Our survey crews inspect moorings, pipelines and wrecks from small boats. Where divers are too slow or too costly, they need a towed underwater video camera: a passive body that is pulled over the seabed, lights the scene and sends live pictures to the boat. We build our own field equipment and expect to make 60 a year, in a general workshop. Build cost should stay under USD 3,000 each, without the tow cable.

Two people launch it by hand over the rail. It is set down on steel decks, knocked against the hull and left in the sun, and it may meet rock or old rope. It must tow upright and steadily, and go down without a separate weight. Crews must be able to renew a light source on deck without opening the electronics.

It has to work with what the boats carry. The deck unit gives 120 V AC through a 6 A fuse and a 5 mA ground-fault breaker. The tow cable is 19 mm across its braid and holds a 75 ohm coax, two lives, neutral and earth. Towing is by a 16 mm rope bridle on an 8 mm bow shackle with a 16 mm jaw.

| Need | Target or limit |
|---|---|
| Depth | 75 m of seawater (7.5 bar), IP68 |
| Towing speed | 1 to 4 knots |
| Power | 405 W at 120 V AC |
| Length, width, height, without ropes | 750 × 450 × 320 mm at most |
| Mass in air, without cable | 25 kg at most |
| Weight in seawater | at least 2 kg |
| Tow snatch, from ahead, above or the side | 2 kN |
| Body hanging by its electric cable | 210 N |
| Hand pull on any outer part | 200 N |
| View, set on deck | 20 to 40° below level |
| Build cost | USD 3,000 |

# The design

**What the sea and the boat do to it**

At 75 m the water presses with 0.75 MPa. On a housing about 150 mm across, that is 13 kN on each end, so the ends should be pushed onto solid faces and their screws should carry none of it.

Steady drag is small. At 4 knots the dynamic pressure is 2.17 kPa; on about 0.048 m² of frontal area with a drag coefficient of 0.9, that gives about 94 N. The 2 kN snatch therefore sizes the tow point, and handling sizes fins and skids.

**A pipe for a hull**

An aluminium housing would be stiffer, but it needs large machined stock and protection from corrosion. At USD 3,000 and 60 a year I choose 6 inch PVC pipe, 168.3 mm outside with an 11 mm wall. Fins and legs can then be PVC too, cemented on without piercing the hull.

Pipe varies in wall and roundness, so bulkhead, seals and end pieces sit on turned faces. Boring to 149 mm leaves 9.65 mm of wall. Treated as a long tube with a modulus of 3,000 MPa, that buckles at 876 × (9.65/79.3)³ = 1.6 MPa, twice the working pressure. Hoop stress is 0.75 × 84.15/9.65 = 6.5 MPa.

**Seeing out, and tilting the view**

A flat window narrows the view under water, so I use a bought acrylic dome, 152 mm across and rated for 15 bar. Its flange lands on a solid PVC seat over a face O-ring. A ring with six M3 screws supplies the first squeeze; depth adds to it.

The camera turns between two sheet arms and is clamped by hand with the dome off. Curved slots stop it at 15 and 45° down. The tilt axis lies 38 mm behind the dome's centre and 9 mm above it. The lens axis then passes 5 mm from that centre at 20°, but 21 mm from it at 45°, so steep views are less sharp and need refocusing.

Even if its 0.3 kg hung 30 mm off the axis, the camera would ask for 0.09 N·m. Two thumb screws at 20 mm radius, each tightened to 100 N with friction of 0.2, hold 0.8 N·m.

**Light without glare or loose cables**

Lamps behind the dome would reflect into the lens. Four lamps sit outside instead, 127 mm from the hull's axis at 45 and 90° either side of the top. LEDs would draw less, but they would need drivers as well. Halogen bulbs of 100 W run directly on the 120 V supply and suit the cost aim.

Each lamp has a flooded PVC shroud round a small pressure housing of glass, aluminium base and aluminium cover. Base and cover are earthed and give their heat to the water. The price is that the lamps must not burn in air, where the PVC would overheat. A pressure switch in their live therefore keeps them dark out of the water. It is screwed into the rear cap from inside, on a bonded seal, and closes at 0.3 bar above the hull's air, about 3 m down. A hull shut at 30 °C and cooled to 0 °C loses only 0.1 bar, so cold alone can't close it. A new bulb can be tried only below that depth. Cold bulbs draw some ten times their 3.3 A for a moment, so the contact is rated for a 5 A lamp load; that it doesn't weld shut is to be tested.

Cables outside the hull would snag. A hollow stainless bolt therefore passes from inside the hull into each lamp base: it seals, clamps the lamp and carries the cable. Solid pins sealed in its nose keep a flooded lamp from flooding the hull.

**Heavy, upright and pointing forward**

Hull and dome displace about 11.7 litres, the skids 3.6 and the remaining pieces roughly 2.1, together about 17.4 litres or 17.8 kg of seawater. Without ballast the body would float. Weight inside the hull would lie near its axis and right it poorly, so two steel bars, 38 by 510 mm and 4.5 kg each, are potted in the skid pipes, 99 mm below that axis.

The skids are 2 inch PVC pipe with round ends. They reach 27 mm ahead of the dome and 57 mm behind the rear cap, and so meet a wall first.

A vertical top fin would stand in the cable's way, and a bottom fin would strike the deck. Four equal fins at 40 and 90° either side of the top avoid both. They begin 165 mm behind the tow pin, so they trail. Their 104 mm span makes the body 376 mm wide.

A plain 10 mm blade cemented on edge would see 200 × 94/(200 × 10²/6) = 5.6 MPa in the joint. A milled foot, 45 by 224 mm, brings that to 0.25 MPa.

**Taking the pull without piercing the hull**

Bolts through the wall would add leaks, and towing by the cable would load its entry. One PVC fitting takes both jobs. Its web holds the shackle pin in a stainless bush, and its sleeve holds the cable, potted over 80 mm behind a step. A pull on the slack loop ends there: 210 N on the step's 106 mm² is 2 MPa.

At 2 kN the bush bears on the web with 2,000/(12 × 15) = 11 MPa. The foot is 38 by 222 mm. A pull straight up, 82 mm ahead of the foot's middle, gives 0.24 + 0.53 = 0.8 MPa at its front edge if the foot stays rigid. Cement carries it, with a hot-gas weld round the rim.

The shackle swings up to 38°, where its legs meet two flat lands before it can pinch the cable.

**Made without moulds**

Sixty hulls and 240 fins don't repay moulds. Most round pieces are turned from pipe, rod or hollow bar; fins, legs and tow fitting are milled from sheet. That asks for ball-cutter radii and for feet hollowed to the hull. Blind dowels set position while the cement cures. The tray and camera arms are laser-cut and bent. Dome, camera, lens, supply, bulbs, glasses and the moulded cable entry are bought.

**Wiring and the way in**

A bulkhead and a tray seat are cemented in the hull, and the tray is screwed between them. Lamp and camera cables run along the wall through notches and clips to keyed plugs, which are reached through the open tail. Each lamp and the camera supply has its own fuse. The tow cable's cores have a service loop, so their plug can be wired behind the tail.

Assembly starts with the cemented pieces, then skids, lamps, cable entry, camera, tray, rear cap and dome. A vacuum test follows, with the deck unit unplugged, since the vacuum closes the pressure switch; air is let in again before the test port is shut. For a new bulb, two reflector screws and three holder screws come out from the front; the hull stays shut. Three jack screws lift the rear cap off its seals. The pressure switch comes out with it, on a lead with enough slack to reach its plug.

**Check against the brief**

- Depth and IP68: to be tested. The hull's calculated margin is two for round pipe under brief load; ovality and creep have yet to be worked in. The weakest spot is the root of the rear cap's rim, estimated at 24 MPa. The lamp glasses need proof at pressure.
- Speed, and upright, steady towing: to be tested. Trim will change with speed, and the camera's tilt must take that up.
- Power: not shown. Bulbs nominally take 400 W and the 12 V side 2.4 W, which leaves 2.6 W for the supply's loss, still to be measured. The 6 A fuse carries 3.4 A; if cold bulbs blow it, they need a soft start. Leakage against the 5 mA breaker is to be measured too.
- Size: met, 642 × 376 × 276 mm.
- Mass: met, 20.8 kg by estimate.
- Weight in seawater: about 3.0 kg by estimate, to be confirmed in a tank.
- Snatch of 2 kN: met from ahead, with 11 MPa at the bush where PVC yields at about 50. With the body hanging free, the line by estimate pulls at some 50° to the hull, past the shackle's stop; the load on the lands has to be worked out. From the side the shackle's bow levers on the web: if the bush alone resists, its ends press with 2,000 × 21.5/(12 × 15²/6) = 96 MPa, a miss. The pin needs a metal eye that spreads this over more of the web, not modelled yet, and then a test. It is not met without damage when the line pulls straight up on a body held level. The shackle then levers on its stops with 2,000 × 30.7/17/2 = 1.8 kN each, about 52 MPa on a land of 3.5 by 10 mm. The lands dent and the shackle must be renewed. Before release, pin and sleeve must be set far enough apart for the shackle to swing upright, clear of the cable; the foot's stress and the towing trim then have to be worked out again. The model doesn't have this change yet: it still sets pin and sleeve too close together.
- Hanging by the cable, 210 N: the step is lightly loaded; the potting's grip on the cable is to be tested. So is the cable's bend over the mouth's 3 mm radius, which may have to grow.
- Hand pull of 200 N: met at the fin tips, with about 5 MPa in the blade, a tenth of PVC's yield stress; other outer parts are to be tested.
- Steel decks, knocks, sun, rock and rope: not shown. Drops and snags are to be tried, and the strength of sun-warmed PVC and cement worked out.
- View: met for the camera's angle, 15 to 45°. With the lens at its widest, the skids' front ends show at the sides of the picture.
- Light source renewed on deck: met, with the electronics sealed.
- Cost: not costed; parts and hours must be priced before release. Stock PVC pipe, mould-free pieces and mains bulbs serve it.

design.py (build123d, millimetres) builds the pieces and their assembly, and ends with product, the parts list, where each made piece names the folder of its shop programs. Its other words: bodies: what moves as one, the first standing still; joins: how the copies of a body hold; joints: a tree, each at 0 in the pose drawn; holds_by: the pair that keeps a setting, or hand, or load; stops: copies that meet at the end of a range; cables: drawn only; order: each copy with the way it comes from, and how far; show: about six seconds of the product at work; slack: loose by nature, but captive; in_place: wound, tied or threaded where it sits; carries: the load of its use; yearly: how many are made in a year; spec: the ratings, loads, sizes and flows of such a product; tools: tool points with their payload. Part 1 of 3:

FILE: design.py
"""Towed underwater video camera: a PVC hull with a dome, four lamps, four fins and two ballasted skids.

x points to port, y aft and z up; y = 0 is the face of the dome ring. Angles round the hull count from its top toward port.
"""
import math

from build123d import *


# ---- Hull
HULL_D, HULL_WALL = 168.3, 11  # the least wall: pipe comes up to 12.3 thick and a little oval, so what fits it closely lies on a turned face
HULL_R = HULL_D / 2
HULL_IN = HULL_R - HULL_WALL
HULL_FRONT, HULL_REAR = 27, 472
HULL_L = HULL_REAR - HULL_FRONT
HULL_SPIGOT_D, FRONT_BORE = 167, 149  # turned for the dome seat, and for bulkhead and lamp washers
LEAD = 0.8  # lead-in on bores and spigots
SEAL_RAMP = 15  # degrees, of the cones that O-rings climb
FIT = 0.1  # play of cemented and sealed spigots, on the diameter

# ---- Dome, seat and ring
COLLAR_D, COLLAR_REAR, COLLAR_EDGE = 178, 38, 2
SEAT_Y, RING_BORE = 9, 153.6
RING_GAP = 0.6  # between ring and seat, so that the ring bears on the dome's flange even where the cast sheet runs thin
RING_T = SEAT_Y - RING_GAP
RING_SCREWS, RING_PCD, RING_FIRST = 6, 167, 30
RING_HEAD_D, RING_HEAD_DEPTH, RING_THREAD = 6, 3, 11
DOME_R, DOME_WALL, DOME_Y = 76, 6, -4  # DOME_Y: centre of curvature
DOME_DRAFT = 3
FLANGE_ROOT = 1  # radius between dome and flange
FLANGE_D, FLANGE_Y = 160, 11  # the dome's flange and the face that it lands on
SEAT_BORE, SEAT_FLARE = 130, 7
CORD, GROOVE_W, GROOVE_DEPTH = 3.5, 4.4, 2.7  # large O-rings
DOME_SEAL_D = 146
SMALL_CORD, SMALL_GROOVE_W, SMALL_GROOVE_DEPTH = 2, 2.7, 1.6  # small O-rings
FINE_CORD, FINE_GROOVE_W, FINE_GROOVE_DEPTH = 1.5, 2.1, 1.15  # of lamp glass and lamp penetrator

# ---- Rear cap
CAP_RIM, CAP_SPIGOT, CAP_STEP, CAP_EDGE = 6, 34, 15, 3
CAP_SEAL_BORE, CAP_STEP_BORE = 149, 151  # the thinnest and most oval pipe, 148 inside, still cleans up; the seals pass the screw holes in the wider step
CAP_GROOVES, CAP_GROOVE_DEPTH, CAP_SEAL_D = (5, 12), 2.95, 143  # from the spigot's end; 16 per cent of squeeze
CAP_RECESS_D, CAP_RECESS = 120, 15
CAP_RELIEF_R, CAP_RELIEF = 2, 1.2  # radius and depth of the undercut at the root of the rim, which carries the water's whole thrust; it clears the tube's chamfer
CAP_SCREWS, CAP_SCREW_Y, CAP_THREAD = 6, 464.5, 13
JACK_HOLES, JACK_R, JACK_FIRST, JACK_D = 3, 79, 30, 5  # M5 x 25 screws in these bear on the tube's end and lift the cap off its seals
TEST_PORT_R, TEST_PORT_D, TEST_WELL_D, TEST_WELL = 35, 6, 14, 7
# Pressure switch of the lamps, M10 x 1, screwed in from inside the hull
SWITCH_AT = (31, -28)  # above the hull's axis, and to port of it
SWITCH_D, SWITCH_STUD, SWITCH_AF, SWITCH_HEX, SWITCH_L = 10, 10, 27, 20, 60
SWITCH_SEAL_T, SWITCH_PORT_D = 1.5, 6
CAP_FRONT = HULL_REAR - CAP_SPIGOT

# ---- Fins: one piece four times, in mirrored pairs. With three the tail is lopsided, and the body tows heeled and to one side.
FIN_ANGLES = (40, -40, 90, -90)
FIN_Y, FIN_ROOT, FIN_TIP, FIN_SPAN, FIN_T = 257, 200, 102, 104, 10
FIN_EDGE, FIN_NOSE_R, FIN_HEEL_R = 3, 25, 6
FIN_BLEND, FIN_TOE = 25, 1  # the root sweeps into the hull all round with this radius; FIN_TOE: the land at its rim, which the dressed weld runs out
FIN_FOOT_W, FIN_FOOT_AHEAD, FIN_FOOT_BEHIND = 45, 10, 14  # the foot that this makes: across, ahead of the root, and behind it
FIN_FOOT_NOSE, FIN_FOOT_NOSE_W, FIN_FOOT_NOSE_R, FIN_FOOT_CHEEK_R = 22, 19, 14, 30  # its nose tapers over this length, to this width
FIN_DOWELS = (40, 170)  # from the root's front

# ---- Skids and legs
SKID_D, SKID_BORE = 60.3, 52.5  # 2 inch schedule 40 pipe
SKID_ANGLES, SKID_R = (142, -142), 126
SKID_FRONT, SKID_REAR = -77, 505  # centres of the round ends
SKID_L = SKID_REAR - SKID_FRONT
SKID_SPIGOT, SKID_SOCKET_D, BALLAST_SEAT = 25, 53, 20  # the pipe's ends are bored for the caps
BALLAST_D, BALLAST_L = 38, 510  # it lies forward, so that the body tows level
SKID_SCREW, SKID_HEAD_D, BALLAST_FACE = 5, 10, 9  # BALLAST_FACE: from the bar's axis to the screw's head
BALLAST_END, BALLAST_SEAT_D = SKID_SPIGOT - BALLAST_SEAT, BALLAST_D + 0.5
LEG_YS, LEG_L = (56, 406), 36
LEG_TOE_R, LEG_TOE_W, LEG_FLARE = 118, 61, 17
DOWEL_D, DOWEL_L, DOWEL_OFFSET = 4, 10, 11
AXIS_Z = SKID_D / 2 - SKID_R * math.cos(math.radians(SKID_ANGLES[0]))

# ---- Lamps, lit only under water; the z of their pieces is measured from the pod's mouth
# The pod is a flooded shroud. Glass, base and cover are the pressure housing, whose earthed metal leads the bulb's heat to the sea.
LAMP_ANGLES, LAMP_R = (45, -45, 90, -90), 127
POD_Y, POD_D, POD_L = -4, 56, 89
HOLDER_FRONT, HOLDER_REAR, HOLDER_D, POD_BORE = 42, 56, 38, 48
HOLDER_SCREWS, HOLDER_PCD, HOLDER_HEAD_D, HOLDER_HEAD_DEPTH, HOLDER_THREAD = 3, 31, 5.3, 3, 6  # counterbores to DIN 974
VENT_D, VENT_Z, VENT_ANGLES = 3, 37, (38, -38)  # cooling water leaves here
MOUNT_Y, MOUNT_L = 43, 41
MOUNT_TOP_R, MOUNT_TOP_W, MOUNT_TAPER = 115, 53, 8
REFLECTOR_T, REFLECTOR_DEPTH, REFLECTOR_FLAT_R, REFLECTOR_CONE, REFLECTOR_BEND = 1, 44, 16, 10, 2.4
REFLECTOR_HOLE, REFLECTOR_PITCH = 19, 27
GLASS_D, GLASS_WALL, GLASS_TIP = 18, 1.8, 10
GLASS_PLAY, GLASS_FLANGE_D, GLASS_FLANGE_T, GLASS_FLOAT = 0.4, 26, 3, 0.3  # GLASS_FLOAT: between flange and holder, so that only the cushion ring presses on the glass
GLASS_SEAL_D, CUSHION_D = 21, 19  # bores of the O-rings behind the flange and in front of it
BASE_D, BASE_REAR, BASE_SEAL_D = POD_BORE - 2 * FIT, POD_L + 0.2, 30  # it stands proud, so that the cover lands on it and not on the pod
BASE_SCREWS, BASE_PCD, BASE_THREAD = 3, 41, 7.5
COVER_D, COVER_T, COVER_EDGE, COVER_PILOT, PILOT_D = 55, 6, 3, 2, 28
COVER_THREAD, COVER_DRILL, COVER_TAG_ANGLE = 5.2, 6, 30  # blind M3 for the cover's own earth tag, on its dry side
TAG_WASHER = 0.4  # a serrated washer under each earth tag bites a land that is masked from the anodising
SOCKET_D, SOCKET_H, SOCKET_PITCH, SOCKET_PLAY = 18.5, 10, 13, 0.5  # GY6.35 lamp holder
SOCKET_Z = HOLDER_REAR + SOCKET_PLAY
BASE_WEB, LEAD_WAY_D, TAG_AT = 5, 8.5, (5.3, 5.3)  # the way passes the holder's plug and earth tag
CHAMBER_D, CHAMBER_FLAT, CHAMBER_CORNER = 27, 6, 4.5  # for the plug, under the cover; its flat side leaves a thick wall for the penetrator
CHAMBER_Z = SOCKET_Z + SOCKET_H + BASE_WEB
PORT_MOUTH_R, PORT_THREAD_R, PORT_CONE = 21.5, 14, 30  # from the lamp's axis: where the lead-in ends, and where the thread begins
# Lamp penetrator: a hollow bolt, M12 x 1, put in from inside the hull. It seals in hull and base, and clamps pod and mount between them
ENTRY_Y, ENTRY_D, ENTRY_PASS = 74, 14, 15  # ENTRY_D: the sealing bores; ENTRY_PASS: the holes of mount and pod
ENTRY_RAMP, ENTRY_CONE = 2, 14  # lead-in of the hull's port: its length, and the flank of a 76 degree dovetail cutter
ENTRY_THREAD_D, ENTRY_PITCH, ENTRY_THREAD, ENTRY_NOSE = 12, 1, 9, 10.5
ENTRY_AF, ENTRY_HEAD, ENTRY_HEAD_R, ENTRY_BORE = 19, 5, 71, 6.5
ENTRY_GROOVES = (7.4, 10.7, 36.8)  # from under the head: two in the hull's wall, one in the base
ENTRY_L = LAMP_R - CHAMBER_FLAT - ENTRY_HEAD_R
# The header in its nose has three solid pins, so that a flooded lamp can't wet the hull
HEADER_D, HEADER_L, HEADER_CUP_D, HEADER_CUP, HEADER_PIN_R, HEADER_TAIL, LAMP_PLUG_HEAD = 8, 13, 6.4, 7, 1.7, 4, 4
LAMP_CABLE_D = 4.3

# ---- Tow fitting, shackle and cable; heights count from the top of the hull
# One piece on the centre line: the cable's sleeve, and a web that sweeps down from it into the hull and takes the shackle's pin under its mouth
SLEEVE_Y, SLEEVE_H, SLEEVE_SLOPE = 78, 37, 6  # the middle of its mouth; it falls aft
SLEEVE_D, SLEEVE_L, SLEEVE_BORE, SLEEVE_MOUTH = 34, 210, 21, 3  # SLEEVE_MOUTH: the radius that the cable bends over
ANCHOR_D, ANCHOR_L = 24, 80  # the cable is potted behind a step, so that a pull on the slack loop ends in the fitting
WEB_HOLLOWS, WEB_TOE, WEB_BITE = (24, 7), 1.5, 0.1  # radius of the web's hollow flanks at the front and the rear, the land at their foot, and how far they run into the sleeve
FOOT_W, FOOT_AHEAD, FOOT_NOSE_R, FOOT_H, WEB_FRONT_R = 38, 15, 16, 2, 10  # the web's front sweeps into the foot, which ends ahead of the mouth
FITTING_DOWELS = (40, 114)  # from the mouth
PIN_AFT, PIN_H, LUG_T = 14, 12, 15  # from the mouth; the web is thinned there for the shackle's jaw, and the bridle passes between web and crown
EYE_ROOM = PIN_H - FOOT_H
BUSH_D, BUSH_BORE, BUSH_GRIP = 12, 8.5, 0.1  # knurled
SHACKLE_PIN, SHACKLE_JAW, SHACKLE_REACH = 8, 16, 42  # SHACKLE_REACH: from the pin to the middle of the crown
SHACKLE_WIRE_R = 0.45 * SHACKLE_PIN
BOW_R, BOW_REACH = 17.5, 39  # of the tow shackle
SWING, SWING_RANGE = 10, (-12, 38)  # above level: from the hull to the sleeve's cheeks, which stop it before it can pinch the cable; under a steeper pull the bridle turns in the bow
# Under the mouth the cheeks reach out over the legs of the shackle, and each has a flat land on which a leg stops along its length
CHEEK_W, LAND_W = 37.5, 3.5
EYE_ROOT, LAND_ROOT = 3, 5  # radii from the web into the cheek, and beside the land: PVC cracks from a sharp corner
LAND_FLOOR = CHEEK_W / 2 - LAND_W - LAND_ROOT
CHEEK_L, CHEEK_DROP, CHEEK_H = 8, 6, 15  # a cheek's flat side reaches so far aft, and begins so far under the sleeve's axis
CHEEK_LEAN, CHEEK_TAPER = 15, 20  # degrees: it runs out upward into the sleeve, and aft into the web
ROPE_D, BRIDLE_D = 19, 16
# Main penetrator, M16 x 1.5
MAIN_Y, MAIN_D, MAIN_HOLE, MAIN_FACE_R, MAIN_FACE_D, MAIN_SEAL_D = 350, 16, 16.2, HULL_R - 1.5, 30, 21.2
MAIN_STUD, MAIN_FLANGE, MAIN_BOOT_D, MAIN_BEND, MAIN_NOSE = 24, 2.5, 20, 11, 16  # the boot is an elbow, hardly thicker than the braid, which thus dives into the hull
MAIN_AXIS = MAIN_BEND + 1.5
MAIN_NUT_R, SEAL_RECESS = 69, 1.5
MAIN_DOWEL, MAIN_LUG_W, MAIN_LUG_H, MAIN_LUG_GAP = 20, 10, 6.5, 0.5  # a dowel aft of the stud, in a lug that clears the hull, keeps it from turning on its seal
# Saddle washers give nut and heads a flat seat in the hull: width, radius of the seat, radius of the hull's bore, hole
MAIN_SADDLE, LAMP_SADDLE = (MAIN_FACE_D, MAIN_NUT_R, HULL_IN, MAIN_HOLE), (22, ENTRY_HEAD_R, FRONT_BORE / 2, ENTRY_D + 0.2)

# ---- Chassis; bulkhead and tray seat are cemented in the hull, and the tray is screwed between them, so no lead moves when the hull is shut
SHEET, BEND_R = 2, 2
BULKHEAD_Y, BULKHEAD_T, BULKHEAD_D, BULKHEAD_LEAD = 92, 10, FRONT_BORE - 2 * FIT, 0.5
LANES = (*LAMP_ANGLES, 0)  # the four lamp cables and the camera's run aft along the wall, each through a notch and two clips
NOTCH_W, NOTCH_R, NOTCH_CORNER = 16, 50, 6
CLIP_YS, CLIP_L, CLIP_W, CLIP_BASE, CLIP_BORE, CLIP_WALL = (160, 240), 16, 12, 2.5, 4.4, 1.2
CLIP_R = HULL_IN - CLIP_BASE - CLIP_BORE / 2
LOOP_D, LOOP_SKEW, LOOP_TURN_Y = 6, 25, 318  # service loop of the tow cable's cores: it leaves the stud forward and to port, and turns aft
LOOP_CLIP_BORE, LOOP_CLIP_Y, LOOP_ANGLE = 6.1, 378, 55  # its clip is reached through the tail
LOOP_R = HULL_IN - CLIP_BASE - LOOP_CLIP_BORE / 2
REST_Y, REST_T, REST_W, REST_DROP = 412, 10, 95, 33  # the tray seat, which guides the tray's skirts; REST_DROP: its top, under the hull's axis
TRAY_Y = BULKHEAD_Y + BULKHEAD_T
TRAY_L = REST_Y + REST_T + SHEET - TRAY_Y
TRAY_DROP, TRAY_W, TRAY_SKIRT, TRAY_WIDE = 26, 100, 15, (12, 317)  # TRAY_DROP: its top, under the hull's axis; places on the tray count from its front
TRAY_END_W, TRAY_END_H, TRAY_SCREW_PITCH, TRAY_SCREW_H = 64, 26, 44, 18  # its ends are bent down
STANDOFF_D, STANDOFF_H = 4.2, 8
DRYER_D, DRYER_L, DRYER_CLIP, DRYER_THREAD = 25, 70, 20.5, 11  # the desiccant comes out with the rear cap
SUPPLY_SIZE, SUPPLY_Y, SUPPLY_PITCH = (51, 62.5, 28), 88, 39
SUPPLY_TERMINALS = {name: (18.7 - 7.62 * k, 24.3, 16) for k, name in enumerate(("L", "N", "PE", "0V", "12V"))}
EARTH_AT = (38, 138)
BOARD_T = 1.6
VIDEO_SIZE, VIDEO_HOLES, VIDEO_Y = (64, 56), (54, 46), 180
VIDEO_PLUGS = {"J1": (-12, -21, 2), "J2": (-12, 21, 3), "J3": (12, 21, 2)}  # x, y, poles: 12 V in, camera, video out
POWER_SIZE, POWER_HOLES, POWER_Y = (98, 100), (72, 88), 266
FUSE_Y, FUSE_PITCH, FUSE_PEG = 12, 22.5, 2.7  # 5 x 20 fuse holders, one in line with the live pin of each outlet
INLET_POLES, OUTLET_POLES = ("PE", "N", "L_LAMPS", "L_CAMERA"), ("L", "N", "PE")  # from pole 1 on, for the board's copper and for the wires
LAMP_OUTLETS, SUPPLY_OUTLET, OUTLET_PITCH, OUTLET_Y, INLET_Y = {"J2": 0, "J3": -1, "J4": 1, "J5": -2}, {"J6": 2}, 18.5, -26, 36  # steps from the middle
POWER_PLUGS = {"J1": (0, INLET_Y, len(INLET_POLES)), "J7": (24, INLET_Y, 2), **{name: (k * OUTLET_PITCH, OUTLET_Y, len(OUTLET_POLES)) for name, k in {**LAMP_OUTLETS, **SUPPLY_OUTLET}.items()}}
# Keyed board connectors: pitch, end wall, width, height, pin hole, plug's height above the header
MSTB = (5.08, 1, 8.6, 12, 1.4, 10)
XH = (2.5, 1.2, 5.75, 7, 1, 3)
PLUG_GRIP, HEADER_FLOOR = 0.06, 2

# ---- Camera: a black lens barrel on a light grey body; its sizes count aft from the tilt axis
TILT, TILT_RANGE = 20, (15, 45)  # below level
TILT_Y, TILT_RISE = 34, 9  # the tilt axis, above the hull's; the lens's pupil then lies near the dome's centre
BODY_W, BODY_H, BODY_FRONT, BODY_L, BODY_TOP_R, BODY_FOOT_R, BODY_EDGE = 58, 54, -7, 35, 18, 4, 2
CAMERA_W, CAMERA_L, CAMERA_CORNER, CAMERA_PLAY, BODY_FACE = 42, 30, 4, 0.3, 3  # cased 38 mm board in the body's pocket, behind its face
CAMERA_PITCH, CAMERA_THREAD = 20, 5  # of the two screws from below
CS_D, CS_PITCH, CS_THREAD, CS_RING_D, CS_RING = 25.4, 0.794, 4, 36, 2  # CS lens mount, 1 inch x 32
LENS_D, LENS_L, LENS_WAIST_D, LENS_GLASS_D = 45, 46, 42, 34
LENS_GROOVES, LENS_GROOVE_W = (14, 31), 2  # between iris, zoom and focus rings, from its rear
LENS_REAR = BODY_FRONT - CS_RING
ARM_END, CLAMP_R, CLAMP_DIP = 7, 20, sum(TILT_RANGE) / 2  # the thumb screws lie so far under the camera's axis that their slots are centred in the arms
WASHER_T = 0.8
ARM_X, ARM_L = BODY_W / 2 + WASHER_T, BULKHEAD_Y - TILT_Y
ARM_H, ARM_FOOT, ARM_SCREW_X, ARM_SCREW_PITCH = 34, 19, 13, 22
PIVOT_HOLE, PIVOT_SHOULDER, PIVOT_THREAD, SLOT_W, THUMB_L = 4.2, 4, 7, 4.4, 10

PITCH = {2.5: 0.45, 3: 0.5, 4: 0.7, 5: 0.8, 6: 1}
CLEARANCE = {2.5: 2.9, 3: 3.4, 4: 4.5, 5: 5.5, 6: 6.6}
COUNTERSINK = {3: 6.8, 4: 9}
CLINCH = {4: (5.4, 7.9)}  # shank, body
OVERDRILL = 2.5  # tap drills go this much deeper than the thread
UP = (Align.CENTER, Align.CENTER, Align.MIN)
DOWN = (Align.CENTER, Align.CENTER, Align.MAX)


def tan(degrees):
    return math.tan(math.radians(degrees))


def polar(radius, degrees):
    return radius * math.cos(math.radians(degrees)), radius * math.sin(math.radians(degrees))


def spaced(count, first=0):
    return [first + 360 * k / count for k in range(count)]


def corners(width, length, at=(0, 0)):
    return [(at[0] + i * width / 2, at[1] + j * length / 2) for j in (-1, 1) for i in (-1, 1)]


def radial(angle, radius, z):
    """A place on a round piece, with its z pointing outward."""
    return Rot(0, 0, angle) * Pos(radius, 0, z) * Rot(0, 90, 0)


def corner(sketch, x, y):
    return sketch.vertices().sort_by_distance((x, y, 0))[0]


def rim(part, radius, z):
    """The circular edge of that radius and height about a piece's z axis."""
    return [e for e in part.edges().filter_by(GeomType.CIRCLE) if abs(e.radius - radius) < 1e-3 and (e.arc_center - Vector(0, 0, z)).length < 1e-3]


def tapped_hole(d, depth):
    Hole(d / 2, depth)
    Hole((d - PITCH[d]) / 2, depth + OVERDRILL)


def channel(width, height):
    """Section of a sheet bent to a U, standing on y = 0."""
    with BuildSketch() as section:
        RectangleRounded(width, 3 * height, BEND_R + SHEET, align=(Align.CENTER, Align.MIN))
        with Locations((0, SHEET)):
            RectangleRounded(width - 2 * SHEET, 3 * height, BEND_R, align=(Align.CENTER, Align.MIN), mode=Mode.SUBTRACT)
        Rectangle(width, height, align=(Align.CENTER, Align.MIN), mode=Mode.INTERSECT)
    return section.sketch


# ---------------------------------------------------------------- hull

# Blind dowels set legs, fins, tow fitting and main penetrator on the hull: angle and y
LEG_PINS = [(a, y + DOWEL_OFFSET) for a in SKID_ANGLES for y in LEG_YS]
FIN_PINS = [(a, FIN_Y + y) for a in FIN_ANGLES for y in FIN_DOWELS]
FITTING_PINS = [(0, SLEEVE_Y + y) for y in FITTING_DOWELS]
CAP_RAMP = (CAP_STEP_BORE - CAP_SEAL_BORE) / 2 / tan(SEAL_RAMP)


def make_hull_tube():
    front, spigot, seal, step = FRONT_BORE / 2, HULL_SPIGOT_D / 2, CAP_SEAL_BORE / 2, CAP_STEP_BORE / 2
    collar, bulkhead, rest = COLLAR_REAR - HULL_FRONT, TRAY_Y - HULL_FRONT, REST_Y - HULL_FRONT
    with BuildPart() as hull:
        with BuildSketch(Plane.XZ):
            Polygon((front + LEAD, 0), (spigot - LEAD, 0), (spigot, LEAD), (spigot, collar), (HULL_R, collar), (HULL_R, HULL_L), (step + LEAD, HULL_L), (step, HULL_L - LEAD),
                    (step, HULL_L - CAP_STEP), (seal, HULL_L - CAP_STEP - CAP_RAMP), (seal, rest), (HULL_IN, rest), (HULL_IN, bulkhead), (front, bulkhead), (front, LEAD), align=None)
        revolve(axis=Axis.Z)
        with Locations(*[radial(a, front + ENTRY_RAMP, ENTRY_Y - HULL_FRONT) for a in LAMP_ANGLES]):
            Cylinder(ENTRY_D / 2, HULL_WALL, align=UP, mode=Mode.SUBTRACT)
            Cone(ENTRY_D / 2 + 2 * ENTRY_RAMP * tan(ENTRY_CONE), ENTRY_D / 2, 2 * ENTRY_RAMP, align=DOWN, mode=Mode.SUBTRACT)
        with Locations(radial(0, MAIN_FACE_R, MAIN_Y - HULL_FRONT)):
            Cylinder(MAIN_FACE_D / 2, 3, align=UP, mode=Mode.SUBTRACT)
            CounterBoreHole(MAIN_HOLE / 2, MAIN_SEAL_D / 2, SEAL_RECESS, HULL_WALL + 2)
        with Locations(radial(0, HULL_R, MAIN_Y + MAIN_DOWEL - HULL_FRONT), *[radial(a, HULL_R, y - HULL_FRONT) for a, y in LEG_PINS + FIN_PINS + FITTING_PINS]):
            Hole(DOWEL_D / 2, DOWEL_L / 2)
        with Locations(*[radial(a, HULL_R + 1, CAP_SCREW_Y - HULL_FRONT) for a in spaced(CAP_SCREWS)]):
            CounterSinkHole(CLEARANCE[4] / 2, COUNTERSINK[4] / 2 + 1, HULL_WALL + 3, 90)
    return hull.part


SEAT_L, SEAT_FACE, SEAT_FLOOR = COLLAR_REAR - SEAT_Y, FLANGE_Y - SEAT_Y, HULL_FRONT - SEAT_Y
FLANGE_SEAT_D, RING_RECESS = FLANGE_D + 0.4, DOME_WALL - SEAT_FACE - RING_GAP


def make_dome_seat():
    bore, socket, out = SEAT_BORE / 2, (HULL_SPIGOT_D + FIT) / 2, COLLAR_D / 2
    with BuildPart() as seat:
        with BuildSketch(Plane.XZ):
            Polygon((bore, SEAT_FACE), (FLANGE_SEAT_D / 2, SEAT_FACE), (FLANGE_SEAT_D / 2, 0), (out, 0), (out, SEAT_L), (socket, SEAT_L), (socket, SEAT_FLOOR),
                    (bore + SEAT_FLARE, SEAT_FLOOR), (bore, SEAT_FLOOR - SEAT_FLARE), align=None)
            with Locations((DOME_SEAL_D / 2, SEAT_FACE)):
                Rectangle(GROOVE_W, GROOVE_DEPTH, align=Align.MIN, mode=Mode.SUBTRACT)
        revolve(axis=Axis.Z)
        fillet(rim(seat, out, SEAT_L), COLLAR_EDGE)
        chamfer(rim(seat, socket, SEAT_L) + rim(seat, bore, SEAT_FACE), LEAD)
        with PolarLocations(RING_PCD / 2, RING_SCREWS, RING_FIRST):
            tapped_hole(3, RING_THREAD)
    return seat.part


def make_dome_ring():
    with BuildPart() as ring:
        Cylinder(COLLAR_D / 2, RING_T, align=UP)
        with Locations(Location((0, 0, RING_T))):
            CounterBoreHole(RING_BORE / 2, FLANGE_SEAT_D / 2, RING_RECESS)
        fillet(rim(ring, COLLAR_D / 2, 0), COLLAR_EDGE)
        chamfer(rim(ring, RING_BORE / 2, RING_T - RING_RECESS), FLANGE_ROOT)
        with Locations(Rot(180, 0, 0)), PolarLocations(RING_PCD / 2, RING_SCREWS, RING_FIRST):
            CounterBoreHole(CLEARANCE[3] / 2, RING_HEAD_D / 2, RING_HEAD_DEPTH)
    return ring.part


def dome_form(radius):
    """Half section of a ball on a drafted skirt that stands on z = 0."""
    centre = FLANGE_Y - DOME_Y
    r, z = polar(radius, DOME_DRAFT)
    with BuildSketch() as form:
        with BuildLine():
            Polyline((0, centre + radius), (0, 0), (r + (centre + z) * tan(DOME_DRAFT), 0), (r, centre + z))
            CenterArc((0, centre), radius, DOME_DRAFT, 90 - DOME_DRAFT)
        make_face()
    return form.sketch


def dome_outside():
    """Half section of the outside: ball, skirt and flange."""
    with BuildSketch() as outside:
        add(dome_form(DOME_R))
        Rectangle(FLANGE_D / 2, DOME_WALL, align=Align.MIN)
        fillet(corner(outside, DOME_R, DOME_WALL), FLANGE_ROOT)
    return outside.sketch


def make_dome():  # a stock dome port, with a flat seal face
    with BuildPart() as dome:
        revolve(Plane.XZ * dome_outside(), Axis.Z)
        revolve(Plane.XZ * dome_form(DOME_R - DOME_WALL), Axis.Z, mode=Mode.SUBTRACT)
    return dome.part


CAP_L = CAP_SPIGOT + CAP_RIM
JACK_AT = [polar(JACK_R, a) for a in spaced(JACK_HOLES, JACK_FIRST)]


def make_rear_cap():
    seal, step = (CAP_SEAL_BORE - FIT) / 2, (CAP_STEP_BORE - FIT) / 2
    relief, neck = step - CAP_RELIEF + CAP_RELIEF_R, CAP_SPIGOT - CAP_RELIEF_R
    with BuildPart() as cap:
        with BuildSketch(Plane.XZ):
            Polygon((0, CAP_RECESS), (CAP_RECESS_D / 2, CAP_RECESS), (CAP_RECESS_D / 2, 0), (seal - LEAD, 0), (seal, LEAD), (seal, CAP_SPIGOT - CAP_STEP), (step, CAP_SPIGOT - CAP_STEP + 2),
                    (step, neck), (relief, CAP_SPIGOT), (HULL_R, CAP_SPIGOT), (HULL_R, CAP_L), (0, CAP_L), align=None)
            with Locations((relief, neck)):
                Circle(CAP_RELIEF_R, mode=Mode.SUBTRACT)
            with Locations(*[(CAP_SEAL_BORE / 2, z) for z in CAP_GROOVES]):
                Rectangle(2 * CAP_GROOVE_DEPTH, GROOVE_W, mode=Mode.SUBTRACT)
        revolve(axis=Axis.Z)
        fillet(rim(cap, HULL_R, CAP_L), CAP_EDGE)
        with Locations(*[radial(a, step, CAP_SCREW_Y - CAP_FRONT) for a in spaced(CAP_SCREWS)]):
            tapped_hole(4, CAP_THREAD)
        with Locations((-DRYER_CLIP, 0, CAP_RECESS)):
            tapped_hole(5, DRYER_THREAD)
        with Locations(*[(x, y, CAP_L) for x, y in JACK_AT]):
            Hole(JACK_D / 2)
        with Locations((TEST_PORT_R, 0, CAP_L)):  # vacuum test port, M6; it also lets the air pass while the cap goes in or out
            CounterBoreHole(TEST_PORT_D / 2, TEST_WELL_D / 2, TEST_WELL)
        with Locations((*SWITCH_AT, CAP_RECESS)):  # thread of the pressure switch, and its way to the sea
            Hole(SWITCH_D / 2, SWITCH_STUD)
            Hole(SWITCH_PORT_D / 2)
    return cap.part


def fin_outline():
    """x runs outward from the hull and y aft from the root's front."""
    with BuildSketch() as outline:
        Polygon((0, 0), (FIN_SPAN, FIN_ROOT - FIN_TIP), (FIN_SPAN, FIN_ROOT), (0, FIN_ROOT), align=None)
        fillet(corner(outline, FIN_SPAN, FIN_ROOT - FIN_TIP), FIN_NOSE_R)
        fillet(corner(outline, FIN_SPAN, FIN_ROOT), FIN_HEEL_R)
    return outline.sketch


def fin_foot_outline():
    """x runs across the fin, and y aft from the root's front."""
    half = [(FIN_FOOT_NOSE_W / 2, -FIN_FOOT_AHEAD), (FIN_FOOT_W / 2, FIN_FOOT_NOSE - FIN_FOOT_AHEAD), (FIN_FOOT_W / 2, FIN_ROOT + FIN_FOOT_BEHIND)]
    with BuildSketch() as foot:
        Polygon(*half, *[(-x, y) for x, y in reversed(half)], align=None)
        for (x, y), radius in zip(half, (FIN_FOOT_NOSE_R, FIN_FOOT_CHEEK_R, FIN_FOOT_BEHIND)):
            fillet([corner(foot, x, y), corner(foot, -x, y)], radius)
    return foot.sketch


FOOT_PLANE = Plane((0, 0, 0), x_dir=(0, 0, -1), z_dir=(1, 0, 0))  # of a piece that stands on the hull, with x outward and y aft
UNDER_FOOT = Location((-HULL_R, 0, 0), (90, 0, 0))  # the hull's axis, seen from such a piece
FIN_SWEEP = (FIN_ROOT - FIN_TIP) / FIN_SPAN  # of the leading edge


def seat_on_hull(foot, dowels):
    """Trims the piece in hand to its foot, hollows that to the hull and drills it for its dowels."""
    extrude(Pos(-HULL_WALL, 0) * (FOOT_PLANE * foot), 2 * HULL_R, dir=(1, 0, 0), mode=Mode.INTERSECT)
    with Locations(UNDER_FOOT):
        Cylinder(HULL_R, 2 * HULL_L, rotation=(0, 0, 180), mode=Mode.SUBTRACT)
    with Locations(*[Location((0, y, 0), (0, 90, 0)) for y in dowels]):
        Hole(DOWEL_D / 2, DOWEL_L / 2 + 1)


def make_fin():  # blade and hull are drawn fuller by the blend's radius; shrunk back to size, their corner has become the blend
    with BuildPart() as fin:
        with BuildSketch():
            add(fin_outline())
            Polygon((0, 0), (0, FIN_ROOT), (-FIN_T, FIN_ROOT), (-FIN_T, -FIN_T * FIN_SWEEP), align=None)
            offset(amount=FIN_BLEND, kind=Kind.INTERSECTION)
        extrude(amount=FIN_T / 2 + FIN_BLEND, both=True)
        fillet([e for e in fin.edges().filter_by(Plane.XY) if e.center().X > 1], FIN_EDGE + FIN_BLEND)
        with Locations(UNDER_FOOT):
            Cylinder(HULL_R + FIN_TOE + FIN_BLEND, 2 * HULL_L, rotation=(0, 0, 180))
        offset(amount=-FIN_BLEND)
        seat_on_hull(fin_foot_outline(), FIN_DOWELS)
    return fin.part


SLEEVE_AXIS = Pos(SLEEVE_H, 0) * Rot(0, 0, SLEEVE_SLOPE) * Rot(-90, 0, 0)  # in the tow fitting, whose x runs outward and y aft from the mouth; z runs aft along it
WEB_ENDS = (-FOOT_AHEAD - 2, SLEEVE_L + 4)


def web_hollow(end):
    """At the front (0) or the rear (1), a flank's hollow lies between sleeve and hull: its centre, and its angle from the sleeve's top."""
    height = SLEEVE_H - WEB_ENDS[end] * tan(SLEEVE_SLOPE)
    apart, to_sleeve, to_hull = HULL_R + height, SLEEVE_D / 2 - WEB_BITE + WEB_HOLLOWS[end], HULL_R + WEB_TOE + WEB_HOLLOWS[end]
    turn = 180 - math.degrees(math.acos((apart ** 2 + to_sleeve ** 2 - to_hull ** 2) / (2 * apart * to_sleeve)))
    x, z = polar(to_sleeve, turn)
    return Vector(height + x, WEB_ENDS[end], z), turn


def fitting_foot_outline():
    with BuildSketch() as foot:
        with Locations((0, -FOOT_AHEAD)):
            Rectangle(FOOT_W, FOOT_AHEAD + WEB_ENDS[1], align=(Align.CENTER, Align.MIN))
        fillet(foot.vertices().group_by(Axis.Y)[0], FOOT_NOSE_R)
    return foot.sketch


def mouth_y(height):
    return (height - SLEEVE_H) * tan(SLEEVE_SLOPE)


def ahead_of_mouth():
    """Seen from the side, all that lies ahead of the mouth and above the foot."""
    top, front = SLEEVE_H + SLEEVE_D, WEB_ENDS[0] - WEB_FRONT_R
    with BuildSketch() as room:
        Polygon((FOOT_H, front), (top, front), (top, mouth_y(top)), (FOOT_H, mouth_y(FOOT_H)), align=None)
        fillet(corner(room, FOOT_H, mouth_y(FOOT_H)), WEB_FRONT_R)
    return room.sketch


def eye_room():
    """Seen from the side, the room for an eye and a leg of the shackle."""
    with BuildSketch() as room:
        with Locations((PIN_H, (PIN_AFT - FOOT_AHEAD) / 2)):
            SlotCenterToCenter(PIN_AFT + FOOT_AHEAD, 2 * EYE_ROOM, 90)
    return room.sketch


LAND = Pos(PIN_H, PIN_AFT) * Rot(0, 0, SWING_RANGE[1]) * Pos(SHACKLE_WIRE_R, 0)  # on top of a leg at its stop; y runs along the leg, toward the pin


def shackle_room():
    """On one side of the web, the room for an eye of the shackle, and for its leg up to the land."""
    with BuildPart() as room:
        extrude(Pos(0, 0, LUG_T / 2) * eye_room(), FOOT_W)
        fillet(room.edges().group_by(Axis.Z)[0], EYE_ROOT)
        with BuildSketch(Plane(LAND * Pos(0, 0, LAND_FLOOR) * Rot(90, 0, 0))) as leg:
            Rectangle(EYE_ROOM, FOOT_W, align=(Align.MAX, Align.MIN))
            fillet(corner(leg, 0, 0), LAND_ROOT)
        extrude(amount=BOW_REACH)
    return room.part


def cheeks():
    """A block along the sleeve, whose sides lean in at the top and taper aft; its underside lies in the room for the shackle's eyes."""
    half = CHEEK_W / 2
    section = [(-CHEEK_DROP - CHEEK_H, half), (-CHEEK_DROP, half), (CHEEK_DROP, half - 2 * CHEEK_DROP * tan(CHEEK_LEAN))]
    plan = [(half, -FOOT_AHEAD), (half, CHEEK_L), (LUG_T / 2, CHEEK_L + (half - LUG_T / 2) / tan(CHEEK_TAPER))]
    with BuildPart() as block:
        with BuildSketch(Plane.XY.offset(-FOOT_AHEAD)):
            Polygon(*[(x, -y) for x, y in section], *reversed(section), align=None)
        extrude(amount=FOOT_AHEAD + plan[-1][1])
        with BuildSketch(Plane.YZ):
            Polygon(*plan, *[(-y, z) for y, z in reversed(plan)], align=None)
        extrude(amount=SLEEVE_H, both=True, mode=Mode.INTERSECT)
    return SLEEVE_AXIS * block.part


def make_tow_fitting():
    (front, front_turn), (rear, rear_turn) = web_hollow(0), web_hollow(1)
    neck = [(SLEEVE_H - y * tan(SLEEVE_SLOPE) + polar(SLEEVE_D / 2, turn)[0], y) for y, turn in zip(WEB_ENDS, (front_turn, rear_turn))]
    bore, anchor, step = SLEEVE_BORE / 2, ANCHOR_D / 2, SLEEVE_L - ANCHOR_L
    with BuildPart() as fitting:
        with BuildSketch():
            Polygon((-HULL_WALL, WEB_ENDS[0]), *neck, (-HULL_WALL, WEB_ENDS[1]), align=None)
        extrude(amount=FOOT_W / 2 + 1, both=True)
        with Locations(SLEEVE_AXIS * Pos(0, 0, -FOOT_AHEAD)):
            Cylinder(SLEEVE_D / 2, FOOT_AHEAD + WEB_ENDS[1], align=UP)
        for side in (1, -1):
            start, end = [Vector(at.X, at.Y, side * at.Z) for at in (front, rear)]
            with Locations(Plane(start, x_dir=(end - start).cross(Vector(side, 0, 0)), z_dir=end - start)):
                Cone(*WEB_HOLLOWS, (end - start).length, align=UP, mode=Mode.SUBTRACT)
        add(cheeks())
        with Locations(SLEEVE_AXIS * Pos(0, 0, SLEEVE_L)):
            Box(2 * SLEEVE_D, 2 * FOOT_W, SLEEVE_D, align=UP, mode=Mode.SUBTRACT)
        extrude(ahead_of_mouth(), FOOT_W, both=True, mode=Mode.SUBTRACT)
        add(shackle_room(), mode=Mode.SUBTRACT)
        mirror(shackle_room(), Plane.XY, mode=Mode.SUBTRACT)
        with BuildSketch(Plane(SLEEVE_AXIS * Rot(90, 0, 0))):
            Polygon((0, -1), (bore + SLEEVE_MOUTH, -1), (bore + SLEEVE_MOUTH, SLEEVE_MOUTH), (bore, SLEEVE_MOUTH), (bore, step),
                    (anchor, step), (anchor, SLEEVE_L + 1), (0, SLEEVE_L + 1), align=None)
            with Locations((bore + SLEEVE_MOUTH, SLEEVE_MOUTH)):
                Circle(SLEEVE_MOUTH, mode=Mode.SUBTRACT)
        revolve(axis=Axis(SLEEVE_AXIS), mode=Mode.SUBTRACT)
        with Locations((PIN_H, PIN_AFT)):
            Hole(BUSH_D / 2)
        seat_on_hull(fitting_foot_outline(), FITTING_DOWELS)
    return fitting.part


def make_tow_bush():
    with BuildPart() as bush:
        Cylinder((BUSH_D + BUSH_GRIP) / 2, LUG_T, align=UP)
        chamfer(bush.edges().filter_by(GeomType.CIRCLE), 0.5)
        Hole(BUSH_BORE / 2)
    return bush.part


def make_cable_anchor():  # poured into the sleeve's rear end against a dam; it runs through the open braid and bonds to the cable's jacket
    with BuildPart() as anchor:
        Cylinder(ANCHOR_D / 2, ANCHOR_L, align=DOWN)
        Hole(ROPE_D / 2)
    return anchor.part


def saddle_washer_outline(width, seat_r, bore_r):
    with BuildSketch() as outline:
        with Locations((-seat_r, 0)):
            Circle(bore_r)
        Rectangle(HULL_WALL, width, align=(Align.MIN, Align.CENTER), mode=Mode.INTERSECT)
    return outline.sketch


def saddle_washer(width, seat_r, bore_r, hole):
    with BuildPart() as washer:
        extrude(saddle_washer_outline(width, seat_r, bore_r), width / 2, both=True)
        with Locations(Rot(0, 90, 0)):
            Hole(hole / 2)
    return washer.part


def make_saddle_washer():
    return saddle_washer(*MAIN_SADDLE)


def make_lamp_washer():
    return saddle_washer(*LAMP_SADDLE)


# ---------------------------------------------------------------- skids

def saddle_outline(top_r, top_w, flare, centre_r, seat_d):
    """A block between the hull and a tube that lies centre_r from the hull's axis; x = 0 is on the hull."""
    low = HULL_IN - HULL_WALL
    low_w = top_w + 2 * (top_r - low) * tan(flare)
    with BuildSketch() as outline:
        Polygon((low - HULL_R, -low_w / 2), (top_r - HULL_R, -top_w / 2), (top_r - HULL_R, top_w / 2), (low - HULL_R, low_w / 2), align=None)
        with Locations((-HULL_R, 0)):
            Circle(HULL_R, mode=Mode.SUBTRACT)
        with Locations((centre_r - HULL_R, 0)):
            Circle(seat_d / 2, mode=Mode.SUBTRACT)
    return outline.sketch


def leg_outline():
    return saddle_outline(LEG_TOE_R, LEG_TOE_W, LEG_FLARE, SKID_R, SKID_D)


def make_leg():
    with BuildPart() as leg:
        extrude(leg_outline(), LEG_L / 2, both=True)
        with Locations(radial(0, 0, 0)):
            Hole(SKID_SCREW / 2)  # M5
        with Locations(radial(0, 0, DOWEL_OFFSET)):
            Hole(DOWEL_D / 2, DOWEL_L / 2 + 1)
    return leg.part


def skid_screw_holes(front):
    """On the side of a skid that faces away from the hull, for a piece that begins at y = front."""
    return [radial(0, BALLAST_FACE, y - front) for y in LEG_YS]


def make_skid_tube():
    with BuildPart() as tube:
        Cylinder(SKID_D / 2, SKID_L, align=UP)
        Hole(SKID_BORE / 2)
        with Locations(Location((0, 0, SKID_L)), Rot(180, 0, 0)):
            Hole(SKID_SOCKET_D / 2, SKID_SPIGOT + 1)
        chamfer(rim(tube, SKID_SOCKET_D / 2, 0) + rim(tube, SKID_SOCKET_D / 2, SKID_L), LEAD)
        with Locations(*skid_screw_holes(SKID_FRONT)):
            Hole(CLEARANCE[SKID_SCREW] / 2)
            Cylinder(SKID_HEAD_D / 2, SKID_D, align=UP, mode=Mode.SUBTRACT)
    return tube.part


def make_skid_cap():
    spigot = (SKID_SOCKET_D - 2 * FIT) / 2
    with BuildPart() as cap:
        Sphere(SKID_D / 2)
        split(bisect_by=Plane.XY, keep=Keep.BOTTOM)
        Cylinder(spigot, SKID_SPIGOT, align=UP)
        with Locations((0, 0, SKID_SPIGOT)):
            Hole(BALLAST_SEAT_D / 2, BALLAST_SEAT)
        chamfer(rim(cap, spigot, SKID_SPIGOT) + rim(cap, BALLAST_SEAT_D / 2, SKID_SPIGOT), LEAD)
    return cap.part


def make_ballast_bar():
    with BuildPart() as bar:
        Cylinder(BALLAST_D / 2, BALLAST_L, align=UP)
        with Locations(*skid_screw_holes(SKID_FRONT + BALLAST_END)):
            Hole(CLEARANCE[SKID_SCREW] / 2)
            Cylinder(SKID_HEAD_D / 2, SKID_D, align=UP, mode=Mode.SUBTRACT)
    return bar.part


def make_ballast_potting():  # greased pins hold the bar and keep the screw holes open while it sets
    with BuildPart() as potting:
        Cylinder(SKID_BORE / 2, SKID_L - 2 * SKID_SPIGOT, align=UP)
        Cylinder(BALLAST_D / 2, BALLAST_L - BALLAST_SEAT, align=UP, mode=Mode.SUBTRACT)
        with Locations(*skid_screw_holes(SKID_FRONT + SKID_SPIGOT)):
            Hole(CLEARANCE[SKID_SCREW] / 2)
            Cylinder(SKID_HEAD_D / 2, SKID_D, align=UP, mode=Mode.SUBTRACT)
    return potting.part


# ---------------------------------------------------------------- lamps

def lamp_mount_outline():
    return saddle_outline(MOUNT_TOP_R, MOUNT_TOP_W, -MOUNT_TAPER, LAMP_R, POD_D)


def make_lamp_mount():
    with BuildPart() as mount:
        extrude(lamp_mount_outline(), MOUNT_L)
        with Locations(radial(0, 0, ENTRY_Y - MOUNT_Y)):
            Hole(ENTRY_PASS / 2)
    return mount.part


ENTRY_SHANK_R, ENTRY_ROOT_D = (ENTRY_D - FIT) / 2, ENTRY_D - 2 * FINE_GROOVE_DEPTH
HEADER_Z = ENTRY_L - HEADER_L
HEADER_PINS = dict(zip(OUTLET_POLES, [polar(HEADER_PIN_R, a) for a in spaced(3, 90)]))


def make_lamp_penetrator():  # z points out of the hull, from under the head
    shoulder, nose = ENTRY_L - ENTRY_NOSE, ENTRY_THREAD_D / 2
    with BuildPart() as entry:
        with BuildSketch():
            RegularPolygon(ENTRY_AF / 2, 6, major_radius=False)
        extrude(amount=-ENTRY_HEAD)
        with BuildSketch(Plane.XZ):
            Polygon((0, 0), (ENTRY_SHANK_R, 0), (ENTRY_SHANK_R, shoulder - 0.5), (ENTRY_SHANK_R - 0.5, shoulder), (nose, shoulder), (nose, ENTRY_L - LEAD), (nose - LEAD, ENTRY_L), (0, ENTRY_L), align=None)
            with Locations(*[(ENTRY_D / 2, z) for z in ENTRY_GROOVES]):
                Rectangle(2 * FINE_GROOVE_DEPTH, FINE_GROOVE_W, mode=Mode.SUBTRACT)
        revolve(axis=Axis.Z)
        with Locations((0, 0, ENTRY_L)):
            CounterBoreHole(ENTRY_BORE / 2, (HEADER_D + FIT) / 2, HEADER_L)
    return entry.part


def lamp_plug_section(grip=0):
    """A flat keys the plug."""
    with BuildSketch() as section:
        Circle((HEADER_CUP_D + grip) / 2)
        with Locations((0, 0.6 - HEADER_CUP_D / 2)):
            Rectangle(HEADER_CUP_D, 1, align=(Align.CENTER, Align.MAX), mode=Mode.SUBTRACT)
    return section.sketch


def make_lamp_header():  # water in the lamp presses it onto the penetrator's shoulder
    with BuildPart() as header:
        Cylinder(HEADER_D / 2, HEADER_L, align=UP)
        extrude(Pos(0, 0, HEADER_L) * lamp_plug_section(), -HEADER_CUP, mode=Mode.SUBTRACT)
        with Locations(*[(x, y, -HEADER_TAIL) for x, y in HEADER_PINS.values()]):
            Cylinder(0.5, HEADER_TAIL + HEADER_L - 1, align=UP)
    return header.part


def make_lamp_plug():
    with BuildPart() as plug:
        extrude(lamp_plug_section(PLUG_GRIP), -HEADER_CUP)
        Cylinder(HEADER_D / 2, LAMP_PLUG_HEAD, align=UP)
        with Locations(*HEADER_PINS.values()):
            Hole(0.7)  # cavity of the contact
    return plug.part


def make_penetrator_potting():  # round the cable and its solder joints on the header's pins
    with BuildPart() as potting:
        Cylinder(ENTRY_BORE / 2, ENTRY_HEAD + HEADER_Z, align=DOWN)
        with Locations(*HEADER_PINS.values()):
            Hole(0.5, HEADER_TAIL)
        with Locations((0, 0, -HEADER_TAIL)):
            Cylinder(LAMP_CABLE_D / 2, ENTRY_HEAD + HEADER_Z, align=DOWN, mode=Mode.SUBTRACT)
    return potting.part


GLASS_BORE = GLASS_D + GLASS_PLAY
GLASS_FLANGE_Z = HOLDER_REAR - GLASS_FLANGE_T
POD_FLOOR_R = 19.2  # the reflector lies in the pod with 0.5 of play, and the glass holder comes out to the front
HOLDER_LEAD = 0.3
POD_MOUTH_R = POD_FLOOR_R + HOLDER_FRONT * tan(REFLECTOR_CONE)
PORT_Z = ENTRY_Y - POD_Y
REFLECTOR_SCREWS = [(0, side * REFLECTOR_PITCH / 2) for side in (1, -1)]
REFLECTOR_THREAD = 5.8
HOLDER_AT = [polar(HOLDER_PCD / 2, a) for a in spaced(HOLDER_SCREWS)]
CUSHION_RECESS_D, FLANGE_RECESS_D = CUSHION_D + 2 * SMALL_CORD + 0.8, GLASS_FLANGE_D + GLASS_PLAY


def make_lamp_pod():
    with BuildPart() as pod:
        with BuildSketch(Plane.XZ):
            Polygon((POD_MOUTH_R, 0), (POD_D / 2, 0), (POD_D / 2, POD_L), (POD_BORE / 2, POD_L), (POD_BORE / 2, HOLDER_REAR), (POD_FLOOR_R, HOLDER_REAR),
                    (POD_FLOOR_R, HOLDER_FRONT), align=None)
        revolve(axis=Axis.Z)
        chamfer(rim(pod, POD_BORE / 2, POD_L), LEAD)
        with Locations(radial(180, POD_D / 2, PORT_Z)):
            Hole(ENTRY_PASS / 2, POD_D / 4)
        with Locations(*[radial(a, POD_D / 2, VENT_Z) for a in VENT_ANGLES]):
            Hole(VENT_D / 2, POD_D / 4)
    return pod.part

def make_glass_holder():  # holds the glass on its face seal through the cushion ring, and seals nothing; it comes off to the front for a new bulb
    with BuildPart() as holder:
        with Locations((0, 0, HOLDER_FRONT)):
            Cylinder(HOLDER_D / 2, HOLDER_REAR - HOLDER_FRONT, align=UP)
        with Locations((0, 0, HOLDER_REAR)):
            CounterBoreHole(GLASS_BORE / 2, CUSHION_RECESS_D / 2, GLASS_FLANGE_T + SMALL_GROOVE_DEPTH)
            Hole(FLANGE_RECESS_D / 2, GLASS_FLANGE_T + GLASS_FLOAT)
        chamfer(rim(holder, HOLDER_D / 2, HOLDER_REAR) + rim(holder, FLANGE_RECESS_D / 2, HOLDER_REAR), HOLDER_LEAD)
        with Locations(*[Location((x, y, HOLDER_FRONT), (180, 0, 0)) for x, y in HOLDER_AT]):
            CounterBoreHole(CLEARANCE[2.5] / 2, HOLDER_HEAD_D / 2, HOLDER_HEAD_DEPTH)
        with Locations(*[(x, y, HOLDER_FRONT) for x, y in REFLECTOR_SCREWS]):
            tapped_hole(2.5, REFLECTOR_THREAD)
    return holder.part


def reflector_form(grow):
    """Half section of the reflector's inside, or of its outside when grown by the sheet; the base stands on z = 0."""
    bend = REFLECTOR_BEND + grow
    foot = REFLECTOR_FLAT_R + bend * tan(45 - REFLECTOR_CONE / 2)
    floor, top = REFLECTOR_T - grow, REFLECTOR_T + REFLECTOR_DEPTH
    with BuildSketch() as form:
        Polygon((0, floor), (foot, floor), (foot + (top - floor) * tan(REFLECTOR_CONE), top), (0, top), align=None)
        fillet(corner(form, foot, floor), bend)
    return form.sketch


def make_reflector():
    with BuildPart() as reflector:
        revolve(Plane.XZ * reflector_form(REFLECTOR_T), Axis.Z)
        revolve(Plane.XZ * reflector_form(0), Axis.Z, mode=Mode.SUBTRACT)
        Hole(REFLECTOR_HOLE / 2)
        with Locations(*REFLECTOR_SCREWS):
            Hole(CLEARANCE[2.5] / 2)
        with Locations(*[radial(a, POD_D / 2, HOLDER_FRONT - VENT_Z) for a in VENT_ANGLES]):
            Hole(VENT_D / 2, POD_D / 4)
    return reflector.part


SOCKET_SCREWS = [(0, side * SOCKET_PITCH / 2) for side in (1, -1)]
BASE_AT = [polar(BASE_PCD / 2, a) for a in spaced(BASE_SCREWS)]
PILOT_DEPTH = COVER_PILOT + 0.5


def chamber_outline():
    with BuildSketch() as outline:
        Circle(CHAMBER_D / 2)
        split(bisect_by=Plane.YZ.offset(-CHAMBER_FLAT))
        fillet(outline.vertices().group_by(Axis.X)[0], CHAMBER_CORNER)
    return outline.sketch


def make_lamp_base():
    with BuildPart() as base:
        with BuildSketch(Plane.XZ):
            Polygon((0, HOLDER_REAR), (BASE_D / 2, HOLDER_REAR), (BASE_D / 2, BASE_REAR), (0, BASE_REAR), align=None)
            with Locations((GLASS_SEAL_D / 2, HOLDER_REAR)):
                Rectangle(FINE_GROOVE_W, FINE_GROOVE_DEPTH, align=Align.MIN, mode=Mode.SUBTRACT)
            with Locations((BASE_SEAL_D / 2, BASE_REAR)):
                Rectangle(SMALL_GROOVE_W, SMALL_GROOVE_DEPTH, align=(Align.MIN, Align.MAX), mode=Mode.SUBTRACT)
        revolve(axis=Axis.Z)
        chamfer(rim(base, BASE_D / 2, HOLDER_REAR), LEAD)
        with Locations(Location((0, 0, HOLDER_REAR), (180, 0, 0))):
            CounterBoreHole(LEAD_WAY_D / 2, (SOCKET_D + SOCKET_PLAY) / 2, SOCKET_Z + SOCKET_H - HOLDER_REAR)
        with Locations((0, 0, BASE_REAR)):
            Hole(PILOT_D / 2, PILOT_DEPTH)
        extrude(Pos(0, 0, CHAMBER_Z) * chamber_outline(), BASE_REAR - CHAMBER_Z, mode=Mode.SUBTRACT)
        with Locations(radial(180, PORT_MOUTH_R, PORT_Z)):
            Cone(ENTRY_D / 2, ENTRY_D / 2 + 3 * tan(PORT_CONE), 3, align=UP, mode=Mode.SUBTRACT)
            Cylinder(ENTRY_D / 2, PORT_MOUTH_R - PORT_THREAD_R, align=DOWN, mode=Mode.SUBTRACT)
            Cylinder(ENTRY_THREAD_D / 2, PORT_MOUTH_R, align=DOWN, mode=Mode.SUBTRACT)  # M12 x 1
        for at, d in (*[(at, 2.5) for at in SOCKET_SCREWS], (TAG_AT, 3)):
            with Locations((*at, CHAMBER_Z)):
                Hole(d / 2, BASE_WEB)
        with Locations(*[(x, y, HOLDER_REAR) for x, y in HOLDER_AT]):
            tapped_hole(2.5, HOLDER_THREAD)
        with Locations(*[(x, y, BASE_REAR) for x, y in BASE_AT]):
            tapped_hole(3, BASE_THREAD)
    return base.part


def make_lamp_cover():
    pilot = (PILOT_D - 2 * FIT) / 2
    with BuildPart() as cover:
        Cylinder(COVER_D / 2, COVER_T, align=UP)
        Cylinder(pilot, COVER_PILOT, align=DOWN)
        fillet(rim(cover, COVER_D / 2, COVER_T), COVER_EDGE)
        chamfer(rim(cover, pilot, -COVER_PILOT), 0.5)
        with Locations(*[(x, y, COVER_T) for x, y in BASE_AT]):
            CounterSinkHole(CLEARANCE[3] / 2, COUNTERSINK[3] / 2, COVER_T + 1, 90)
        with Locations((0, 0, -COVER_PILOT)):  # earth point, M3
            Hole(3 / 2, COVER_THREAD)
            Hole((3 - PITCH[3]) / 2, COVER_DRILL)
    return cover.part


def make_lamp_glass():
    crown = GLASS_TIP + GLASS_D / 2
    with BuildPart() as glass:
        with Locations((0, 0, GLASS_FLANGE_Z)):
            Cylinder(GLASS_FLANGE_D / 2, GLASS_FLANGE_T, align=UP)
        for radius, mode in ((GLASS_D / 2, Mode.ADD), (GLASS_D / 2 - GLASS_WALL, Mode.SUBTRACT)):
            with Locations((0, 0, crown)):
                Cylinder(radius, HOLDER_REAR - crown, align=UP, mode=mode)
                Sphere(radius, mode=mode)
        chamfer(rim(glass, GLASS_D / 2 - GLASS_WALL, HOLDER_REAR), LEAD)
    return glass.part


SOLDER_TAG_HOLE = 3.2  # screw hole
SOLDER_TAG_RING = 5.5  # ring's outside diameter
SOLDER_TAG_T = 0.3  # sheet thickness
SOLDER_TAG_BEND = 4.5  # from the screw to the bend
SOLDER_TAG_TAIL = 7.5  # from the bend to the tail's end
SOLDER_TAG_WIDE = 3  # tail width
SOLDER_TAG_EYE = 1.4  # wire eye


def make_solder_tag(rise):  # of the tail, in degrees from flat
    with BuildPart() as tag:
        Cylinder(SOLDER_TAG_RING / 2, SOLDER_TAG_T, align=(Align.CENTER, Align.CENTER, Align.MIN))
        with Locations((SOLDER_TAG_BEND / 2, 0, SOLDER_TAG_T / 2)):
            Box(SOLDER_TAG_BEND, SOLDER_TAG_WIDE, SOLDER_TAG_T)
        with Locations(Location((SOLDER_TAG_BEND, 0, SOLDER_TAG_T / 2), (90, 0, 0))):
            Cylinder(SOLDER_TAG_T / 2, SOLDER_TAG_WIDE)  # rounds the bend
        with Locations(Location((SOLDER_TAG_BEND, 0, SOLDER_TAG_T / 2), (0, -rise, 0))):
            with Locations(((SOLDER_TAG_TAIL - SOLDER_TAG_WIDE / 2) / 2, 0, 0)):
                Box(SOLDER_TAG_TAIL - SOLDER_TAG_WIDE / 2, SOLDER_TAG_WIDE, SOLDER_TAG_T)
            with Locations((SOLDER_TAG_TAIL - SOLDER_TAG_WIDE / 2, 0, 0)):
                Cylinder(SOLDER_TAG_WIDE / 2, SOLDER_TAG_T)
                Cylinder(SOLDER_TAG_EYE / 2, 3 * SOLDER_TAG_T, mode=Mode.SUBTRACT)
        Cylinder(SOLDER_TAG_HOLE / 2, 3 * SOLDER_TAG_T, mode=Mode.SUBTRACT)
    return tag.part


BULB_PINS = [(side * 6.35 / 2, 0) for side in (1, -1)]  # GY6.35


def make_bulb():
    with BuildPart() as bulb:
        Box(11, 5, 10, align=DOWN)
        with Locations((0, 0, -9)):
            Cylinder(6, 32, align=DOWN)
        fillet(bulb.edges().sort_by(Axis.Z)[0], 5)
        with Locations(*BULB_PINS):
            Cylinder(0.625, 7.5, align=UP)
    return bulb.part


def make_lamp_socket():
    with BuildPart() as socket:
        Cylinder(SOCKET_D / 2, SOCKET_H, align=UP)
        with Locations(*BULB_PINS):
            Hole(0.625, 8)
        with Locations(*SOCKET_SCREWS):
            Hole(CLEARANCE[2.5] / 2)
            Hole(2.4, SOCKET_H / 2)
    return socket.part


# ---------------------------------------------------------------- chassis and camera

ARM_SCREWS = corners(2 * (ARM_X + ARM_SCREW_X), ARM_SCREW_PITCH, at=(0, TILT_RISE))  # x and height above the hull's axis


TRAY_SCREWS = [(-TRAY_DROP - TRAY_SCREW_H, side * TRAY_SCREW_PITCH / 2) for side in (1, -1)]  # height above the hull's axis, and x


def bulkhead_outline():
    with BuildSketch() as outline:
        Circle(BULKHEAD_D / 2)
        with Locations(*[Rot(0, 0, a) * Pos(NOTCH_R, 0) for a in LANES]):
            RectangleRounded(3 * NOTCH_W, NOTCH_W, NOTCH_CORNER, align=(Align.MIN, Align.CENTER), mode=Mode.SUBTRACT)
    return outline.sketch


def make_bulkhead():  # carries camera and tray; it goes in from the front, onto its shoulder, in a jig that lines its notches up with the lamp ports
    with BuildPart() as bulkhead:
        Cylinder(BULKHEAD_D / 2, BULKHEAD_T, align=UP)
        chamfer(rim(bulkhead, BULKHEAD_D / 2, BULKHEAD_T), BULKHEAD_LEAD)
        extrude(bulkhead_outline(), BULKHEAD_T, mode=Mode.INTERSECT)
        with Locations(*TRAY_SCREWS):
            Hole(CLEARANCE[4] / 2)
        with Locations(*[(z, x) for x, z in ARM_SCREWS]):
            Hole(3 / 2)  # M3
    return bulkhead.part


def tray_seat_outline():
    with BuildSketch() as outline:
        Circle((CAP_SEAL_BORE - FIT) / 2)
        with Locations((-REST_DROP, 0)):
            RectangleRounded(HULL_R, REST_W, 2 * BEND_R, align=(Align.MAX, Align.CENTER), mode=Mode.INTERSECT)
    return outline.sketch


def make_tray_seat():  # cemented against the end of the rear bore, in the same jig as the bulkhead
    with BuildPart() as seat:
        extrude(tray_seat_outline(), REST_T)
        with Locations(*TRAY_SCREWS):
            Hole(4 / 2)  # M4
    return seat.part
